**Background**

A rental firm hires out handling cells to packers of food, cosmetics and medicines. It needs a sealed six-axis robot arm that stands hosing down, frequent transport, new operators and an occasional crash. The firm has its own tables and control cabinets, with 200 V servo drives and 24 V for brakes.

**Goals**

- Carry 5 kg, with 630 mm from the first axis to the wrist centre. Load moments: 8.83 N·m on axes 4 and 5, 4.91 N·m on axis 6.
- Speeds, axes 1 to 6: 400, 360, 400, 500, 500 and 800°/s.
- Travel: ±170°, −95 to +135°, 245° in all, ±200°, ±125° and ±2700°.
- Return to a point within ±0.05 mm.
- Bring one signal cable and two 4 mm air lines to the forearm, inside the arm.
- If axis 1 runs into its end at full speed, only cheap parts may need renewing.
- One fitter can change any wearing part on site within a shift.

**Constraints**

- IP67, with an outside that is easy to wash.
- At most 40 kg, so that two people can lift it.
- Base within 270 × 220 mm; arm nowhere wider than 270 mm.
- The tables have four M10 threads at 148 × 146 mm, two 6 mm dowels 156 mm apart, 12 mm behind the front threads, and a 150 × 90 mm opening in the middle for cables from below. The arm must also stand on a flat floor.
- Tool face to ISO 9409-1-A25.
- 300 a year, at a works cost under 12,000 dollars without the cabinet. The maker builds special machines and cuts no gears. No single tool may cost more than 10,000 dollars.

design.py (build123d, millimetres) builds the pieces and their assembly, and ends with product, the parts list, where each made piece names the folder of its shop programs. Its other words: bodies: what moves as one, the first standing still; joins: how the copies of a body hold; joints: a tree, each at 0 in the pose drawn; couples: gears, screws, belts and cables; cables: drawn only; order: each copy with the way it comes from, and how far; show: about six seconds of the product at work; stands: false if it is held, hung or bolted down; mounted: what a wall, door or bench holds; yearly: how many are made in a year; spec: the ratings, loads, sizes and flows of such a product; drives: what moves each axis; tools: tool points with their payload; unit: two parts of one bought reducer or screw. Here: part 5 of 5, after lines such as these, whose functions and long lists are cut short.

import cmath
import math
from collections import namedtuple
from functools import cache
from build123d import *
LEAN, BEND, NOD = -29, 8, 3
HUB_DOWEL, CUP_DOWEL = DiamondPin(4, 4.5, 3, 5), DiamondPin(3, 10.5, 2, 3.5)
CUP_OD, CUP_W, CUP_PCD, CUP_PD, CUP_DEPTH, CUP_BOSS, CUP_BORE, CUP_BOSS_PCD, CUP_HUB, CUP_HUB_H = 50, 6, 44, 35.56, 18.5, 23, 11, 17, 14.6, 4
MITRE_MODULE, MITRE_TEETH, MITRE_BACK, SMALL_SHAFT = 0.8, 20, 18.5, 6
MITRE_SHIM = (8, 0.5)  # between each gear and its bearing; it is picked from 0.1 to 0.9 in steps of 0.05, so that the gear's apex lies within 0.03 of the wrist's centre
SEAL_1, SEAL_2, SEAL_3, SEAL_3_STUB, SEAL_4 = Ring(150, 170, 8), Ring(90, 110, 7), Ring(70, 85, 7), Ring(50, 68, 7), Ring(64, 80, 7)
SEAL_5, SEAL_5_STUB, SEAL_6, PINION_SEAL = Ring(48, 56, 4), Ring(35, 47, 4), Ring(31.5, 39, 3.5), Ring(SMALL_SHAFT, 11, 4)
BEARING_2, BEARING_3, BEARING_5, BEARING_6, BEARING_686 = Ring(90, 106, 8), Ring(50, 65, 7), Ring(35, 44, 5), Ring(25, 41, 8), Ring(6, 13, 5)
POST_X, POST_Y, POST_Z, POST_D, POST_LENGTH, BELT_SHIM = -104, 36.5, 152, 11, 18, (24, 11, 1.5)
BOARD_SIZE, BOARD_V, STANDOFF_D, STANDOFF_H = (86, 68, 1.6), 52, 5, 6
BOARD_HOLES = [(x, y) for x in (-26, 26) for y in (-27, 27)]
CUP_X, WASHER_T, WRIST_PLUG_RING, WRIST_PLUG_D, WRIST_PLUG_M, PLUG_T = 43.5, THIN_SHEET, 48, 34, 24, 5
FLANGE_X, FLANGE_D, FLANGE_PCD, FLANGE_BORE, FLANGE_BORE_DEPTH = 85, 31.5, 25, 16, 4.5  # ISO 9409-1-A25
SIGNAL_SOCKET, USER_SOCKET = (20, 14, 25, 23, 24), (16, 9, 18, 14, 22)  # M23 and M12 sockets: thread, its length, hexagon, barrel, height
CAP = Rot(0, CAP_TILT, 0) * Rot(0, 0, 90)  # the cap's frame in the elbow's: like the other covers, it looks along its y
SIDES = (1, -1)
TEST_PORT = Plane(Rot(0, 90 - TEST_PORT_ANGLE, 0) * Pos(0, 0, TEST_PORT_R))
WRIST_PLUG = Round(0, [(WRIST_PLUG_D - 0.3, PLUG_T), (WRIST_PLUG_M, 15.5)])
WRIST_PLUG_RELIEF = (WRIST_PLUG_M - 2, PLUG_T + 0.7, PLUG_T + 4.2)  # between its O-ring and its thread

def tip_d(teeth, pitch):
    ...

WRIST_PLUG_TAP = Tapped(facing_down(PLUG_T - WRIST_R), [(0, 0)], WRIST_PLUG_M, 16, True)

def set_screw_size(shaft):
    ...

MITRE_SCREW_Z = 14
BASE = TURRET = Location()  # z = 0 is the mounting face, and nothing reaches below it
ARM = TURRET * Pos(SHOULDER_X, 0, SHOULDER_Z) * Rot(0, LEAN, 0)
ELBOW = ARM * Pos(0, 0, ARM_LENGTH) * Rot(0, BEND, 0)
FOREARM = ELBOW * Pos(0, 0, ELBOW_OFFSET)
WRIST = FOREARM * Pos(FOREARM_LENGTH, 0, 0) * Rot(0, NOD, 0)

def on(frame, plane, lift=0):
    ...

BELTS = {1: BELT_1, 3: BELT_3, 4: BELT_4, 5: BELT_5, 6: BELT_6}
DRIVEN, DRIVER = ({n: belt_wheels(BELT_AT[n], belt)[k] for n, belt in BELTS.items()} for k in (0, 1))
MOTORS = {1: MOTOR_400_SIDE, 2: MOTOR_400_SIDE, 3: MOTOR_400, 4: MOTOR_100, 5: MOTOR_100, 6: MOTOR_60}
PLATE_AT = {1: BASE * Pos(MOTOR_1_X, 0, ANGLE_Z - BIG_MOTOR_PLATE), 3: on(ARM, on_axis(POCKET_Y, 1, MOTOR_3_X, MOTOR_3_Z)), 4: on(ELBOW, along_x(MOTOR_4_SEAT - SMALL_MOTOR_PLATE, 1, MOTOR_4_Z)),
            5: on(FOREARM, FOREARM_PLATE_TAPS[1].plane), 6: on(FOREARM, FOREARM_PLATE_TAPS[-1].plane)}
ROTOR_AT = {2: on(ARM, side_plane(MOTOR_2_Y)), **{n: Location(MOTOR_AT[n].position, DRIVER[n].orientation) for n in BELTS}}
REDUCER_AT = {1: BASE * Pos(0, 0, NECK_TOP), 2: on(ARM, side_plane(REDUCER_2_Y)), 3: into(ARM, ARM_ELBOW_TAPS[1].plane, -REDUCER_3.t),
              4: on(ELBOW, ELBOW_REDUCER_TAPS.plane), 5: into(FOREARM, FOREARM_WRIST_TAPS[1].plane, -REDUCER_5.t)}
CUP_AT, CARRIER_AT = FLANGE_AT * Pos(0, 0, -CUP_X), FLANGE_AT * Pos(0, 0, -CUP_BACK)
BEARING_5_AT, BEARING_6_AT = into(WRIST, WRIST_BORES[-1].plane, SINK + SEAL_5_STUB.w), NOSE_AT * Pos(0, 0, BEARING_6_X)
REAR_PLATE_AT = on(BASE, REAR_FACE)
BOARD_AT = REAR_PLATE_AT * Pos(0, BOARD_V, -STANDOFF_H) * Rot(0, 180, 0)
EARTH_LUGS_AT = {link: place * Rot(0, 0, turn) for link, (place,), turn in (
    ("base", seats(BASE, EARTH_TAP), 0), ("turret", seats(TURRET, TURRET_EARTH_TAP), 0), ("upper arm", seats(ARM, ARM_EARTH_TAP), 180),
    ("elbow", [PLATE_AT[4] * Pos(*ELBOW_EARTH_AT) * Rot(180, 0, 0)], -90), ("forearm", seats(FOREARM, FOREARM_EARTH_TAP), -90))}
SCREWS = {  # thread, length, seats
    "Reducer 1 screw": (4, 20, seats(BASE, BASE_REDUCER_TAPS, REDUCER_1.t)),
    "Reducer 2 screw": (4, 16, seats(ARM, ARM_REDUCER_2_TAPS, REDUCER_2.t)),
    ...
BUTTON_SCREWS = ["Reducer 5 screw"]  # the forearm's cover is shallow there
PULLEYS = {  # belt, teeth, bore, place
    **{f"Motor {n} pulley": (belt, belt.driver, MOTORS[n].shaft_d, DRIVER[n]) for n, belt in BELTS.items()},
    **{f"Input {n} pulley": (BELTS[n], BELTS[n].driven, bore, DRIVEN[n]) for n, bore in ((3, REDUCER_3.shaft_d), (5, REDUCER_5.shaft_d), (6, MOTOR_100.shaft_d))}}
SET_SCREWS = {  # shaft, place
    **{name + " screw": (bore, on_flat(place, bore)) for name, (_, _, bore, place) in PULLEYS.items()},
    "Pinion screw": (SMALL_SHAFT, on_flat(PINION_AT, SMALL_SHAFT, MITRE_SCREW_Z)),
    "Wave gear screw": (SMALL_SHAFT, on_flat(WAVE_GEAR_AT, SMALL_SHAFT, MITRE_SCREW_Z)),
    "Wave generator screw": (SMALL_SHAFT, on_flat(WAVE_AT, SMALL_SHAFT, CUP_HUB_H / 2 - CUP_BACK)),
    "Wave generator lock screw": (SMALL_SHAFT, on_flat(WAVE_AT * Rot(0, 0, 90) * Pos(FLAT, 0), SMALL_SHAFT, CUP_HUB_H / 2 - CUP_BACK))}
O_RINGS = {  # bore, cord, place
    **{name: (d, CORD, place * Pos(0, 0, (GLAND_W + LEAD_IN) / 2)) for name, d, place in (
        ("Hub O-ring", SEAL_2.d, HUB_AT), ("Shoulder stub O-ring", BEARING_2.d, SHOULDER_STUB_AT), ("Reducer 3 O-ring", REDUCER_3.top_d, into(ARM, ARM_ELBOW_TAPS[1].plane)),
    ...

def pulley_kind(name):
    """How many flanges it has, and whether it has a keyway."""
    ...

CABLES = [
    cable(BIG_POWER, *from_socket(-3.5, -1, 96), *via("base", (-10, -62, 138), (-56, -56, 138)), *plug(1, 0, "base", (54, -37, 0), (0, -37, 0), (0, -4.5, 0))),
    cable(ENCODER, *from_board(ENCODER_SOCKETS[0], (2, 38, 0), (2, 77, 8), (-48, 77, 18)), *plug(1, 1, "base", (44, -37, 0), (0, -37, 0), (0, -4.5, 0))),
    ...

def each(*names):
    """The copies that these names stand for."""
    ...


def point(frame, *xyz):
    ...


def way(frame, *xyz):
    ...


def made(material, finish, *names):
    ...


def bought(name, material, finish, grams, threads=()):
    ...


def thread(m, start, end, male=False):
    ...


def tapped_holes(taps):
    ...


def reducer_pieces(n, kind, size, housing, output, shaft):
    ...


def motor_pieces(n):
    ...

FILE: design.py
def pulley_piece(name, belt, teeth, bore, _):
    tip, (flanges, keyed) = tip_d(teeth, belt.pitch), pulley_kind(name)
    kind = f"HTD {belt.pitch}M {teeth} teeth, {belt.width} wide, {('one flange', 'two flanges')[flanges - 1]}, bore {bore} with {'keyway' if keyed else 'flat'}"
    return bought(f"timing pulley without hub, {kind}", "aluminium", "aluminium", round((tip ** 2 - bore ** 2) * (belt.width + 3) / 480),
                  [thread(set_screw_size(bore)[0], (round(tip / 2, 1), 0, 0), (bore / 2, 0, 0))])


def bearing_pieces(n, kind, size, grams):
    return {f"Bearing {n} {ring} ring": bought(f"{kind} {size.d}x{size.od}x{size.w}", "bearing steel", "steel", round(share * grams)) for ring, share in (("outer", 0.7), ("inner", 0.3))}


def hinge(name, carrier, body, frame, axis=(0, 0, 1), limits=None, pose=0):
    return {"name": name, "type": "hinge", "on": carrier, "moves": body, "at": point(frame, 0, 0, 0), "axis": way(frame, *axis), **({"range": [v - pose for v in limits]} if limits else {})}


def put(frame, axis, travel, *names):
    return {"put": each(*names), "from": way(frame, *axis), "travel": travel}


def first(*names):
    return {"put": each(*names)}


def screw_in(name, travel=60):
    return put(SCREWS[name][2][0] if name in SCREWS else SET_SCREWS[name][1], UP, travel, name)


def group(name, *steps):
    return {"group": name, "steps": list(steps)}


def pulley_steps(name):
    return [put(PULLEYS[name][3], UP, 30, name), screw_in(name + " screw", 30)]


def lay_in(name):
    """An O-ring goes into its gland from the flange's side, or over the lid's end into its groove."""
    return put(O_RINGS[name][2], UP if "Lid" in name else DOWN, 20, name)


def earthing(link):
    """A link's lug, lock washer and screw."""
    return [f"{name}-{list(EARTH_LUGS_AT).index(link) + 1}" for name in ("Earth lug", "Lock washer", "Earth screw")]


def earth_steps(link, travel=30):
    return [put(EARTH_LUGS_AT[link], UP, travel, name) for name in earthing(link)]


def tie_on(name):
    return {"put": each(name), "in_place": "tied"}


def reducer(n):
    return [f"Reducer {n} {part}" for part in ("housing", "output", "input")]


def motor_group(n, plate):
    return group(f"drive {n}", first(f"Motor {n}", f"Motor {n} shaft"), put(PLATE_AT[n], UP, 40, plate), screw_in(f"Motor {n} screw", 130), *pulley_steps(f"Motor {n} pulley"))


def belt_steps(n, travel=60):
    return [{"put": each(f"Belt {n}"), "in_place": "wound"}, screw_in(f"Plate {n} screw", travel)]


def close_up(frame, axis, cover, gasket, travel=60):
    """The gasket goes over the cover's stops, which hold it in place."""
    return [group(cover.lower(), first(cover), put(frame, [-v for v in axis], 20, gasket)), put(frame, axis, travel, "@" + cover.lower()), screw_in(cover + " screw")]


def cover_steps(frame, link):
    return [step for k, (side, axis) in enumerate((("Left", LEFT), ("Right", RIGHT))) for step in close_up(frame, axis, f"{side} {link} cover", f"{link.capitalize()} gasket-{k + 1}")]


def fixed_drive(n, plate):
    return [f"Motor {n}", f"Motor {n} screw", plate, f"Plate {n} screw", f"Belt {n}"]


def covers(link):
    return [f"{link.capitalize()} gasket", *(f"{side} {link} cover{part}" for side in ("Left", "Right") for part in ("", " screw"))]


def small_bearing(k):
    return f"Small bearing outer ring-{k}", f"Small bearing inner ring-{k}"


UP, DOWN, LEFT, RIGHT, AHEAD, BACK = (0, 0, 1), (0, 0, -1), (0, 1, 0), (0, -1, 0), (1, 0, 0), (-1, 0, 0)
COUNTS = {"Standoff": len(BOARD_HOLES), **dict.fromkeys(("Air inlet", "Air outlet", "Seal 2", "Shoulder gasket", "Arm gasket", "Forearm gasket", "Hub dowel", "Stop buffer", "Hose union"), 2)}
SEALS = {"Seal 1": SEAL_1, "Seal 2": SEAL_2, "Seal 3": SEAL_3, "Stub seal 3": SEAL_3_STUB, "Seal 4": SEAL_4, "Seal 5": SEAL_5, "Stub seal 5": SEAL_5_STUB, "Seal 6": SEAL_6,
         "Pinion seal": PINION_SEAL}
RATIOS = {1: 80, 2: 100, 3: 80, 4: 50, 5: 80, 6: 50}
RATINGS = {1: (63, 137, 400), 2: (87, 204, 360), 3: (44, 91, 400), 4: (14, 34, 500), 5: (14, 29, 500), 6: (5.4, 18, 800)}  # N m rated and peak, degrees a second
CUP_SET = f"strain wave reducer component set 14-{RATIOS[6]}"
TIE = bought("nylon harness tie, strap 3.6 wide, 180 N", "pa66", "natural white nylon", 1)
HARNESS_CONNECTOR = "keyed connector with latch and die-cast shell, 48 crimp contacts 250 V 5 A (10 A peak) and screen clamp"
OUTER_SCREWS = [name for name in SCREWS if name.endswith(("cover screw", "cap screw", "plate screw", "plug screw")) or name in ("Lid screw", "Nose screw", "Socket screw", "Reducer 4 screw")]
AIR_UNION = bought("push-in bulkhead union 4 mm, M10x1, with O-ring", "stainless steel 316", "stainless steel", 11, [thread(10, (0, 0, 0), (0, 0, -7), True)])

product = {
    "name": "Sealed six-axis industrial robot arm, 5 kg, 630 mm",
    "yearly": 300,
    "pieces": {
        **made("aluminium A356", "white paint", "Base", "Turret", "Upper arm", "Elbow housing", "Forearm", "Elbow cap",
               *(f"{side} {link} cover" for link in ("shoulder", "arm", "forearm") for side in ("Left", "Right"))),
        **made("aluminium 6061-T6", "white paint", "Turret lid", "Access plug"),
        "Wrist block": {**made("aluminium 6061-T6", "white paint", "Wrist block")["Wrist block"], "threads": tapped_holes(WRIST_PLUG_TAP)},
        "Wrist plug": {**made("aluminium 6061-T6", "white paint", "Wrist plug")["Wrist plug"],
                       "threads": [thread(WRIST_PLUG_M, (0, 0, WRIST_PLUG_RELIEF[2]), (0, 0, WRIST_PLUG.outside[-1][1]), True)]},
        **made("aluminium 6061-T6", "aluminium", "Nose plate", "Connector plate", "Bearing carrier", "Base pulley", "Elbow pulley",
               "Base motor plate", "Arm motor plate", "Elbow motor plate", "Wrist motor plate"),
        **made("aluminium 6061-T6", "#b0141e anodised aluminium", "Flange collar"),
        **made("stainless steel 316", "stainless steel", "Nose", "Rear plate"),
        **made("stainless steel 420", "stainless steel", "Running ring", "Shoulder hub", "Shoulder stub", "Elbow stub", "Wrist stub", "Pinion shaft", "Wave shaft", "Tool flange"),
        **made("stainless steel 304", "stainless steel", "Bearing washer", "Cable bracket", "Cable bridge", "Stop keeper"),
        **made("alloy steel 42CrMo4", "blackened steel", "Stop slider"), **made("aluminium 6063-T6", "aluminium", "Stop buffer"),
        **made("acetal (POM)", "black plastic", "Base cable tube", "Elbow cable tube"),
        **made("PA12", "black plastic", "Shoulder cable guide", "Elbow cable guide"),
        **made("foam", "light grey rubber", "Shoulder gasket", "Arm gasket", "Forearm gasket", "Cap gasket", "Rear gasket", "Connector gasket", "Cable bush"),  # closed-cell silicone sponge
        **made("FR4", "green", "Encoder board"),
        **reducer_pieces(1, "hollow shaft, output bearing for 258 N m of tilt", 25, 1620, 290, 145), **reducer_pieces(2, "high torque, motor hub, oil-filled for 7500 rpm", 25, 1080, 340, 100),
        **reducer_pieces(3, "short cup, keyed input shaft", 25, 560, 380, 45), **reducer_pieces(4, "hollow shaft, low-drag input seals (0.05 N m)", 17, 560, 160, 90),
        **reducer_pieces(5, "short cup, keyed input shaft", 17, 235, 130, 8),
        "Circular spline": bought(CUP_SET, "steel", "steel", 43), "Flexspline": bought(CUP_SET, "steel", "steel", 17),
        "Wave generator": bought(CUP_SET, "steel", "steel", 40, [thread(3, *((x * d / 2, y * d / 2, CUP_W + CUP_HUB_H / 2) for d in (CUP_HUB, SMALL_SHAFT))) for x, y in ((1, 0), (0, 1))]),
        **{name: piece for n in MOTORS for name, piece in motor_pieces(n).items()},
        **{name: pulley_piece(name, *row) for name, row in PULLEYS.items()},
        **{f"Belt {n}": bought(f"timing belt HTD {belt.teeth * belt.pitch}-{belt.pitch}M-{belt.width}", "rubber", "black rubber", round(belt.teeth * belt.pitch ** 2 * belt.width / 1200))
           for n, belt in BELTS.items()},
        "Mitre gear": bought(f"mitre gear module {MITRE_MODULE}, {MITRE_TEETH} teeth, hardened", "steel", "blackened steel", 10, [thread(3, (6, 0, MITRE_SCREW_Z), (SMALL_SHAFT / 2, 0, MITRE_SCREW_Z))]),
        **bearing_pieces(2, "thin-section ball bearing", BEARING_2, 115), **bearing_pieces(3, "ball bearing 6810,", BEARING_3, 52),
        **bearing_pieces(5, "ball bearing 6707,", BEARING_5, 15), **bearing_pieces(6, "crossed roller bearing", BEARING_6, 45),
        "Small bearing outer ring": {"bought": "BEARING 686"}, "Small bearing inner ring": {"bought": "BEARING 686"},
        **{name: bought(f"shaft seal FKM {s.d}x{s.od}x{s.w}", "rubber FKM", "dark grey rubber", round((s.od ** 2 - s.d ** 2) * s.w / 900, 1)) for name, s in SEALS.items()},
        **{name: {"bought": f"ORING {bore:g}x{cord}", "material": "rubber FKM"} for name, (bore, cord, _) in O_RINGS.items()},
        **{f"{link} cable tie": TIE for link in ("Base", "Shoulder", "Motor", "Union", "Elbow", "Forearm")},
        "Arm cable tie": bought("nylon harness tie with an eye for M4, strap 3.6 wide, 180 N", "pa66", "natural white nylon", 1),
        "Harness socket": bought(HARNESS_CONNECTOR, "aluminium", "aluminium", 24), "Harness plug": bought(HARNESS_CONNECTOR, "aluminium", "aluminium", 26),
        "Belt shim": bought("slotted shims for M5, {} x {}, a pack of about {} in leaves of 0.1".format(*BELT_SHIM), "stainless steel 304", "stainless steel", 2.5),
        "Mitre shim": bought("precision shim {}x{}x{}, from a set of 0.1 to 0.9".format(SMALL_SHAFT, *MITRE_SHIM), "spring steel", "steel", 0.1),
        **{name: bought("diamond locating pin, hardened and ground, head {} x {}, press-in shank {} r6 x {}".format(*kind), "steel", "steel", grams)
           for name, kind, grams in (("Hub dowel", HUB_DOWEL, 0.6), ("Spline dowel", CUP_DOWEL, 0.5))},
        "Earth lug": bought("bare ring terminal 4 mm2, M4", "copper, tinned", "tin", 1.2), "Lock washer": bought("toothed lock washer DIN 6797 A 4.3", "spring steel", "zinc steel", 0.1),
        "Main socket": bought("heavy-duty bulkhead socket size 10 B, 42 poles and earth, 250 V 10 A, IP67, with one lever and flange gasket", "aluminium", "grey paint", 170),
        "Signal socket": bought("M23 panel socket, 19 poles, IP67, with O-ring", "stainless steel 316", "stainless steel", 60, [thread(SIGNAL_SOCKET[0], (0, 0, 0), (0, 0, -SIGNAL_SOCKET[1]), True)]),
        "User socket": bought("M12 panel socket, 8 poles, 30 V 2 A, IP67, with O-ring", "stainless steel 316", "stainless steel", 25, [thread(USER_SOCKET[0], (0, 0, 0), (0, 0, -USER_SOCKET[1]), True)]),
        "Air inlet": AIR_UNION, "Air outlet": AIR_UNION, "Hose union": bought("straight push-in union for 4 mm hose", "pom", "black plastic", 3),
        "Test plug": bought("screw plug M10x1 with seal", "stainless steel 316", "stainless steel", 8, [thread(10, (0, 0, 0), (0, 0, -8), True)]),
        "Standoff": bought(f"weld stud with M3 inside thread, {STANDOFF_D} x {STANDOFF_H}, for capacitor discharge", "stainless steel 304", "stainless steel", 0.7,
                           [thread(3, (0, 0, STANDOFF_H), (0, 0, STANDOFF_H - 4.5))]),
        # Screws that get wet are A4-80, the others class 12.9. All but the earth screws go in with thread locker.
        # In aluminium they are tightened to 1.1 N m (M3), 2.6 N m (M4) and 5 N m (M5): under half of what strips the thread.
        **{name: {"bought": f"{'ISO7380' if name in BUTTON_SCREWS else 'ISO4762'} M{m}x{length}", "finish": "stainless steel" if name in OUTER_SCREWS else "blackened steel"}
           for name, (m, length, _) in SCREWS.items()},
        **{name: {"bought": "ISO4026 M{}x{}".format(*set_screw_size(shaft))} for name, (shaft, _) in SET_SCREWS.items()}},
    "bodies": {
        "base": each("Base"),
        "turret": each("Turret", "Stop slider", "Stop buffer", "Stop keeper", "Keeper screw",
                       "Seal 1", "Base cable tube", "Base tube screw", "Cable bush", "Reducer 1 output", "Output 1 screw", "Turret lid", "Lid O-ring", "Lid screw", "Shoulder hub",
                       "Hub O-ring", "Hub screw", "Reducer 2 output", "Output 2 screw", "Shoulder stub", "Shoulder stub O-ring", "Shoulder stub screw", "Bearing 2 inner ring", "Hub dowel",
                       "Shoulder cable guide", "Shoulder guide screw", "Shoulder cable tie", *earthing("turret"), *covers("shoulder")),
        "upper arm": each("Upper arm", "Reducer 2 housing", "Reducer 2 screw", "Motor 2", "Motor 2 screw", "Seal 2", "Bearing 2 outer ring", "Reducer 3 housing", "Reducer 3 screw",
                          "Reducer 3 O-ring", *fixed_drive(3, "Arm motor plate"), "Elbow stub", "Elbow stub O-ring", "Elbow stub screw", "Bearing 3 inner ring", "Arm cable tie", "Tie screw",
                          "Motor cable tie", "Harness socket-2", "Harness plug-2", "Arm socket screw", "Hose union", "Union cable tie", *earthing("upper arm"), *covers("arm")),
        "elbow": each("Elbow housing", "Reducer 3 output", "Output 3 screw", "Seal 3", "Stub seal 3", "Bearing 3 outer ring", "Test plug", "Reducer 4 housing", "Reducer 4 screw",
                      "Reducer 4 O-ring", *fixed_drive(4, "Elbow motor plate"), "Elbow cable guide", "Elbow guide screw", "Elbow cable tie", *earthing("elbow"),
                      "Cap gasket", "Elbow cap", "Elbow cap screw"),
        "forearm": each("Forearm", "Reducer 4 output", "Output 4 screw", "Seal 4", "Elbow cable tube", "Elbow tube screw", "Cable bridge", "Bridge screw", "Forearm cable tie",
                        "Access plug", "Access plug O-ring", "Access plug screw", "User socket", "Air outlet", *earthing("forearm"), "Pinion seal", "Reducer 5 housing", "Reducer 5 O-ring", "Reducer 5 screw",
                        *fixed_drive(5, "Wrist motor plate-1"), *fixed_drive(6, "Wrist motor plate-2"), "Wrist stub", "Wrist stub O-ring", "Wrist stub screw", "Bearing 5 inner ring",
                        small_bearing(1)[0], small_bearing(2)[0], *covers("forearm")),
        "wrist": each("Wrist block", "Reducer 5 output", "Output 5 screw", "Seal 5", "Stub seal 5", "Bearing 5 outer ring", "Wrist plug", "Wrist plug O-ring", "Bearing carrier", "Carrier screw",
                      small_bearing(3)[0], small_bearing(4)[0], "Circular spline", "Spline dowel", "Nose plate", "Nose plate O-ring",
                      "Nose", "Nose O-ring", "Nose screw", "Bearing 6 outer ring", "Seal 6"),
        "flange": each("Tool flange", "Flange collar", "Bearing 6 inner ring", "Bearing washer", "Flexspline", "Output 6 screw"),
        **{f"rotor {n}": each(f"Motor {n} shaft", f"Motor {n} pulley", f"Motor {n} pulley screw") for n in BELTS},
        "rotor 2": each("Motor 2 shaft", "Reducer 2 input", "Motor hub screw"),
        "input 1": each("Reducer 1 input", "Base pulley", "Base pulley screw"),
        "input 4": each("Reducer 4 input", "Elbow pulley", "Elbow pulley screw"),
        **{f"input {n}": each(f"Reducer {n} input", f"Input {n} pulley", f"Input {n} pulley screw") for n in (3, 5)},
        "input 6": each("Pinion shaft", "Input 6 pulley", "Input 6 pulley screw", "Mitre gear-1", "Mitre shim-1", "Pinion screw", small_bearing(1)[1], small_bearing(2)[1]),
        "wave": each("Wave shaft", "Wave generator", "Wave generator screw", "Wave generator lock screw", "Mitre gear-2", "Mitre shim-2", "Wave gear screw",
                     small_bearing(3)[1], small_bearing(4)[1])},
    # Lip seals grip by an oversize that isn't drawn, and both rings of bearing 6 are also set in retaining compound
    "joins": [[*each(f"{link} cable tie", to), "tie"] for link, to in (
        ("Base", "Cable bracket"), ("Shoulder", "Shoulder cable guide"), ("Motor", "Motor 3"), ("Elbow", "Elbow cable guide"), ("Forearm", "Cable bridge"),
        ("Union", "Harness plug-2"), ("Union", "Hose union-1"), ("Union", "Hose union-2"))]
    + [[copy, "Rear plate-1", "weld"] for copy in each("Standoff")] + [[*each(a, b), "press"] for a, b in (
        ("Hub dowel-1", "Shoulder hub"), ("Hub dowel-2", "Shoulder hub"), ("Spline dowel", "Bearing carrier"),
        ("Running ring", "Base"), ("Seal 1", "Turret"), ("Cable bush", "Base cable tube"), ("Seal 2-1", "Upper arm"), ("Seal 2-2", "Upper arm"),
        ("Bearing 2 outer ring", "Upper arm"), ("Bearing 2 inner ring", "Shoulder stub"), ("Seal 3", "Elbow housing"), ("Stub seal 3", "Elbow housing"),
        ("Bearing 3 outer ring", "Elbow housing"), ("Bearing 3 inner ring", "Elbow stub"), ("Seal 4", "Forearm"),
        ("Seal 5", "Wrist block"), ("Stub seal 5", "Wrist block"), ("Bearing 5 outer ring", "Wrist block"), ("Pinion seal", "Wrist stub"),
        ("Seal 6", "Nose"), ("Flange collar", "Tool flange"),
        *((small_bearing(k)[0], "Wrist stub" if k < 3 else "Bearing carrier") for k in (1, 2, 3, 4)),
        *((small_bearing(k)[1], "Pinion shaft" if k < 3 else "Wave shaft") for k in (1, 2, 3, 4)))],
    "joints": [
        hinge("a1", "base", "turret", REDUCER_AT[1], UP, (-170, 170)),
        hinge("a2", "turret", "upper arm", ARM, LEFT, (-95, 135), LEAN),
        hinge("a3", "upper arm", "elbow", ELBOW, LEFT, (-180, 65), BEND),
        hinge("a4", "elbow", "forearm", REDUCER_AT[4], UP, (-200, 200)),
        hinge("a5", "forearm", "wrist", WRIST, LEFT, (-125, 125), NOD),
        hinge("a6", "wrist", "flange", BEARING_6_AT, UP, (-2700, 2700)),
        *(hinge(f"rotor {n}", link, f"rotor {n}", ROTOR_AT[n]) for n, link in enumerate(("base", "upper arm", "upper arm", "elbow", "forearm", "forearm"), 1)),
        *(hinge(f"input {n}", link, f"input {n}", DRIVEN[n]) for n, link in zip(BELTS, ("base", "upper arm", "elbow", "forearm", "wrist"))),
        hinge("wave", "wrist", "wave", CARRIER_AT, DOWN)],
    "couples": [
        *({"follows": f"input {n}", "drive": f"a{n}", "ratio": -RATIOS[n], "between": each(f"Reducer {n} input", f"Reducer {n} output"), "unit": True} for n in (1, 3, 4, 5)),
        {"follows": "rotor 2", "drive": "a2", "ratio": RATIOS[2], "between": each("Reducer 2 input", "Reducer 2 housing"), "unit": True},
        {"follows": "wave", "drive": "a6", "ratio": -RATIOS[6], "between": each("Wave generator", "Flexspline"), "unit": True},
        {"follows": "input 6", "drive": "wave", "ratio": -1, "between": ["Mitre gear-1", "Mitre gear-2"]},
        *({"follows": f"rotor {n}", "drive": f"input {n}", "between": each(f"Motor {n} pulley", {1: "Base pulley", 4: "Elbow pulley"}.get(n, f"Input {n} pulley")), "belt": f"Belt {n}-1"}
          for n in BELTS)],
    "drives": [{"joint": f"a{n}", "by": each(f"Motor {n}", f"Motor {n} shaft"), "rated": rated, "peak": peak, "speed": speed, "brake": True, **({"with": "a5"} if n == 6 else {})}
               for n, (rated, peak, speed) in RATINGS.items()],
    "tools": [{"on": "Tool flange-1", "at": point(WRIST, FLANGE_X, 0, 0), "payload_kg": 5}],
    # The controller stands in a cabinet of its own: it holds the six servo drivers, the brake outputs and the stop circuit, which cuts the drives and lets the brakes fall.
    # Main socket (250 V, 10 A a pole), from the drivers: 200 V three-phase, 2.4 A rated and 7.2 A peak to motors 1 to 3, 1.1 and 3.3 A to motors 4 and 5, 0.7 and 2.1 A to motor 6;
    #   24 V 0.35 A to each brake. One orange lead a motor carries U, V, W, earth and the brake pair: fine strands in thin ETFE under a braided screen,
    #   4 x 0.5 + 2 x 0.25 mm2 in 5 mm to motors 1 to 3 (4.8 A/mm2), 6 x 0.25 mm2 in 4 mm to motors 4 to 6 (4.4 A/mm2). 24 V 2 A and six signals go by the black cable to the user socket.
    # Signal socket: 5 V 0.9 A and six serial pairs, by the thick green cable to the encoder board, which passes them and its 3.6 V backup cell to each encoder by a thin green cable.
    # Green and yellow leads of 1.5 mm2 run from the main socket's earth to a lug on the connector plate, which bears on the base, and on across each joint
    #   to lugs on bare spots of the turret, the upper arm, the elbow's motor plate and the forearm. Both leads are crimped in one lug, so undoing it doesn't break the chain.
    # Two blue 4 mm hoses take air at 6 bar from the inlets, by the unions in the upper arm, to the outlets on the forearm.
    "cables": CABLES,
    "order": [
        first("Base"), put(BASE, UP, 30, "Running ring"),
        group("reducer 1", first(*reducer(1)), put(BASE, DOWN, 30, "Base pulley"), screw_in("Base pulley screw")), put(BASE, UP, 70, "@reducer 1"), screw_in("Reducer 1 screw"),
        motor_group(1, "Base motor plate"), {"put": ["@drive 1"], "path": [[0, 0, -6], [-120, 0, 0]]}, *belt_steps(1),
        *({"put": [f"Belt shim-{k}"], "path": [[0, -side * BELT_SHIM[0], 0], [-40, 0, 0]]} for k, side in enumerate(SIDES, 1)),
        group("turret", first("Turret"), put(TURRET, DOWN, 50, "Stop slider"), put(TURRET, DOWN, 50, "Stop buffer"), put(TURRET, DOWN, 50, "Stop keeper"), screw_in("Keeper screw"),
              put(TURRET, DOWN, 30, "Seal 1"), put(TURRET, UP, 300, "Base cable tube"), screw_in("Base tube screw", 230)),
        put(TURRET, UP, 90, "@turret"), screw_in("Output 1 screw", 230),
        # The harness is made up on the connector plate and comes in with it; it is drawn on through each joint once that is built.
        group("connectors", first("Connector plate"), put(BASE, DOWN, 50, "Signal socket", "Air inlet"), put(BASE, DOWN, 50, "Main socket"), screw_in("Socket screw"),
              *earth_steps("base"), put(BASE, UP, 20, "Cable bracket"), screw_in("Bracket screw"),
              put(BASE, RIGHT, 50, "Harness socket-1", "Harness plug-1"), screw_in("Base socket screw"), tie_on("Base cable tie")),
        put(BASE, DOWN, 30, "Connector gasket"), put(BASE, DOWN, 160, "@connectors"), screw_in("Connector plate screw"), put(TURRET, UP, 230, "Cable bush"),
        group("lid", first("Turret lid"), lay_in("Lid O-ring")), put(TURRET, UP, 190, "@lid"), screw_in("Lid screw", 190),
        group("upper arm", first("Upper arm"), put(ARM, LEFT, 70, *reducer(2)), screw_in("Reducer 2 screw"), put(ARM, LEFT, 30, "Seal 2-1"),
              put(ARM, RIGHT, 40, "Bearing 2 outer ring", "Bearing 2 inner ring"), put(ARM, RIGHT, 30, "Seal 2-2")),
        put(ARM, UP, 170, "@upper arm"), lay_in("Hub O-ring"),
        group("hub", first("Shoulder hub"), put(ARM, RIGHT, 30, "Hub dowel-1"), put(ARM, RIGHT, 30, "Hub dowel-2")), put(ARM, LEFT, 50, "@hub"), screw_in("Hub screw"), screw_in("Output 2 screw"),
        lay_in("Shoulder stub O-ring"), put(ARM, RIGHT, 50, "Shoulder stub"), screw_in("Shoulder stub screw"),
        # Motor 2's leads are drawn out of the stub by their slack, and plugged in before the motor slides home.
        put(ARM, RIGHT, 160, "Motor 2", "Motor 2 shaft"), screw_in("Motor 2 screw", 140), screw_in("Motor hub screw", 70),
        group("shoulder guide", first("Shoulder cable guide"), tie_on("Shoulder cable tie")), put(ARM, RIGHT, 90, "@shoulder guide"), screw_in("Shoulder guide screw"), *earth_steps("turret"),
        group("reducer 4", first(*reducer(4)), put(ELBOW, BACK, 30, "Elbow pulley"), screw_in("Elbow pulley screw")),
        group("elbow", first("Elbow housing"), put(ELBOW, LEFT, 30, "Seal 3"), put(ELBOW, RIGHT, 30, "Bearing 3 outer ring", "Bearing 3 inner ring"), put(ELBOW, RIGHT, 30, "Stub seal 3"),
              put(on(ELBOW, TEST_PORT), UP, 30, "Test plug"), lay_in("Reducer 4 O-ring"), put(ELBOW, AHEAD, 70, "@reducer 4"), screw_in("Reducer 4 screw")),
        put(ARM, UP, 150, "@elbow"), lay_in("Reducer 3 O-ring"),

        group("reducer 3", first(*reducer(3)), *pulley_steps("Input 3 pulley")), put(ARM, LEFT, 60, "@reducer 3"), screw_in("Reducer 3 screw"), screw_in("Output 3 screw", 170),
        lay_in("Elbow stub O-ring"), put(ARM, RIGHT, 60, "Elbow stub"), screw_in("Elbow stub screw"),
        motor_group(3, "Arm motor plate"), put(ARM, LEFT, 140, "@drive 3"), *belt_steps(3),
        motor_group(4, "Elbow motor plate"), put(ELBOW, BACK, 130, "@drive 4"), *belt_steps(4, 130),
        put(ELBOW, BACK, 130, "Elbow cable guide"), screw_in("Elbow guide screw", 130), tie_on("Elbow cable tie"), *earth_steps("elbow", 130),
        group("forearm", first("Forearm"), put(FOREARM, BACK, 30, "Seal 4"), put(FOREARM, AHEAD, 370, "Elbow cable tube"), screw_in("Elbow tube screw", 310),
              put(FOREARM, UP, 30, "User socket", "Air outlet")),
        put(FOREARM, AHEAD, 90, "@forearm"), screw_in("Output 4 screw", 310),
        lay_in("Access plug O-ring"), put(FOREARM, AHEAD, 120, "Access plug"), screw_in("Access plug screw", 130),
        group("wrist", first("Wrist block"), put(WRIST, LEFT, 20, "Seal 5"), put(WRIST, RIGHT, 20, "Bearing 5 outer ring", "Bearing 5 inner ring"), put(WRIST, RIGHT, 20, "Stub seal 5")),
        put(FOREARM, AHEAD, 90, "@wrist"), lay_in("Reducer 5 O-ring"),
        group("reducer 5", first(*reducer(5)), *pulley_steps("Input 5 pulley")), put(FOREARM, LEFT, 60, "@reducer 5"), screw_in("Reducer 5 screw"), screw_in("Output 5 screw", 90),
        # For each mitre gear the way from its bearing to the wrist's centre is gauged, and the shim is picked to suit; the backlash, 0.03 to 0.1, is then felt through the plug's hole.
        group("wave", first("Wave shaft"), put(WRIST, AHEAD, 20, "Wave generator"), screw_in("Wave generator screw", 30), screw_in("Wave generator lock screw", 30),
              put(WRIST, BACK, 40, *small_bearing(3)), put(WRIST, BACK, 50, "Bearing carrier"), put(WRIST, BACK, 30, *small_bearing(4)),
              put(WRIST, BACK, 30, "Mitre shim-2"), put(WRIST, BACK, 30, "Mitre gear-2"), screw_in("Wave gear screw", 30), put(WRIST, AHEAD, 30, "Spline dowel")),
        group("nose", first("Nose"), put(WRIST, BACK, 30, "Bearing 6 outer ring", "Bearing 6 inner ring"), put(WRIST, AHEAD, 20, "Seal 6"), put(WRIST, AHEAD, 30, "Tool flange"),
              put(WRIST, AHEAD, 20, "Flange collar"), put(WRIST, BACK, 20, "Bearing washer"), lay_in("Nose O-ring"), put(WRIST, BACK, 30, "Nose plate"), put(WRIST, BACK, 30, "Flexspline"),
              screw_in("Output 6 screw"), put(WRIST, BACK, 20, "Circular spline"), put(WRIST, BACK, 20, "@wave"), screw_in("Carrier screw")),
        lay_in("Nose plate O-ring"), put(WRIST, AHEAD, 60, "@nose"), screw_in("Nose screw"),
        # The pinion shaft takes its outer bearing on the bench; the sleeves that then press the two bearings into the stub bear on both rings.
        group("pinion shaft", first("Pinion shaft"), put(FOREARM, LEFT, 50, *small_bearing(1))),
        group("pinion", first("Wrist stub"), put(FOREARM, RIGHT, 20, "Pinion seal"), put(FOREARM, RIGHT, 50, "@pinion shaft"), put(FOREARM, LEFT, 30, *small_bearing(2)),
              put(FOREARM, LEFT, 30, "Mitre shim-1"), put(FOREARM, LEFT, 30, "Mitre gear-1"), screw_in("Pinion screw", 30), *pulley_steps("Input 6 pulley")),
        lay_in("Wrist stub O-ring"), put(FOREARM, RIGHT, 70, "@pinion"), screw_in("Wrist stub screw"),
        lay_in("Wrist plug O-ring"), put(WRIST, DOWN, 40, "Wrist plug"),  # once the gears are greased
        motor_group(5, "Wrist motor plate-1"), put(FOREARM, LEFT, 110, "@drive 5"), *belt_steps(5),
        motor_group(6, "Wrist motor plate-2"), put(FOREARM, RIGHT, 110, "@drive 6"), *belt_steps(6),
        group("rear plate", first("Rear plate"), put(BOARD_AT, UP, 20, "Standoff"), put(BOARD_AT, UP, 20, "Encoder board"), screw_in("Board screw")),
        put(REAR_PLATE_AT, UP, 30, "Rear gasket"), put(REAR_PLATE_AT, UP, 40, "@rear plate"), screw_in("Rear plate screw"),
        tie_on("Motor cable tie"), put(ARM, RIGHT, 50, "Harness socket-2", "Harness plug-2"), screw_in("Arm socket screw"),
        put(ARM, RIGHT, 50, "Hose union"), tie_on("Union cable tie"),
        put(ARM, RIGHT, 40, "Arm cable tie"), screw_in("Tie screw"), *earth_steps("upper arm"),
        put(FOREARM, RIGHT, 30, "Cable bridge"), screw_in("Bridge screw"), tie_on("Forearm cable tie"), *earth_steps("forearm"),
        *cover_steps(TURRET, "shoulder"), *cover_steps(ARM, "arm"), *cover_steps(FOREARM, "forearm"),
        *close_up(ELBOW * CAP, LEFT, "Elbow cap", "Cap gasket", 70)],
    "show": [
        {"move": {"a1": -70, "a2": 64, "a3": -3, "a5": 47}, "seconds": 1.3},
        {"move": {"a2": 79, "a3": 2, "a5": 27, "a6": 90}, "seconds": 0.7},
        {"move": {"a1": 0, "a2": 29, "a3": -28, "a4": 150, "a5": 60, "a6": -90}, "seconds": 1.3},
        {"move": {"a1": 105, "a2": 74, "a3": 2, "a4": 0, "a5": 32, "a6": 180}, "seconds": 1.4},
        {"move": {"a1": 0, "a2": 0, "a3": 0, "a4": 0, "a5": 0, "a6": 0}, "seconds": 1.3}],
    "stands": False, "mounted": ["Base-1"],
    "spec": {"grams": 33000, "ip": 67, "volts": 200, "mates": [["Tool flange-1", "PCD 25"]],
             "loads": [{"joint": f"a{n}", "newton_metres": torque} for n, torque in ((4, 8.83), (5, 8.83), (6, 4.91))]}}
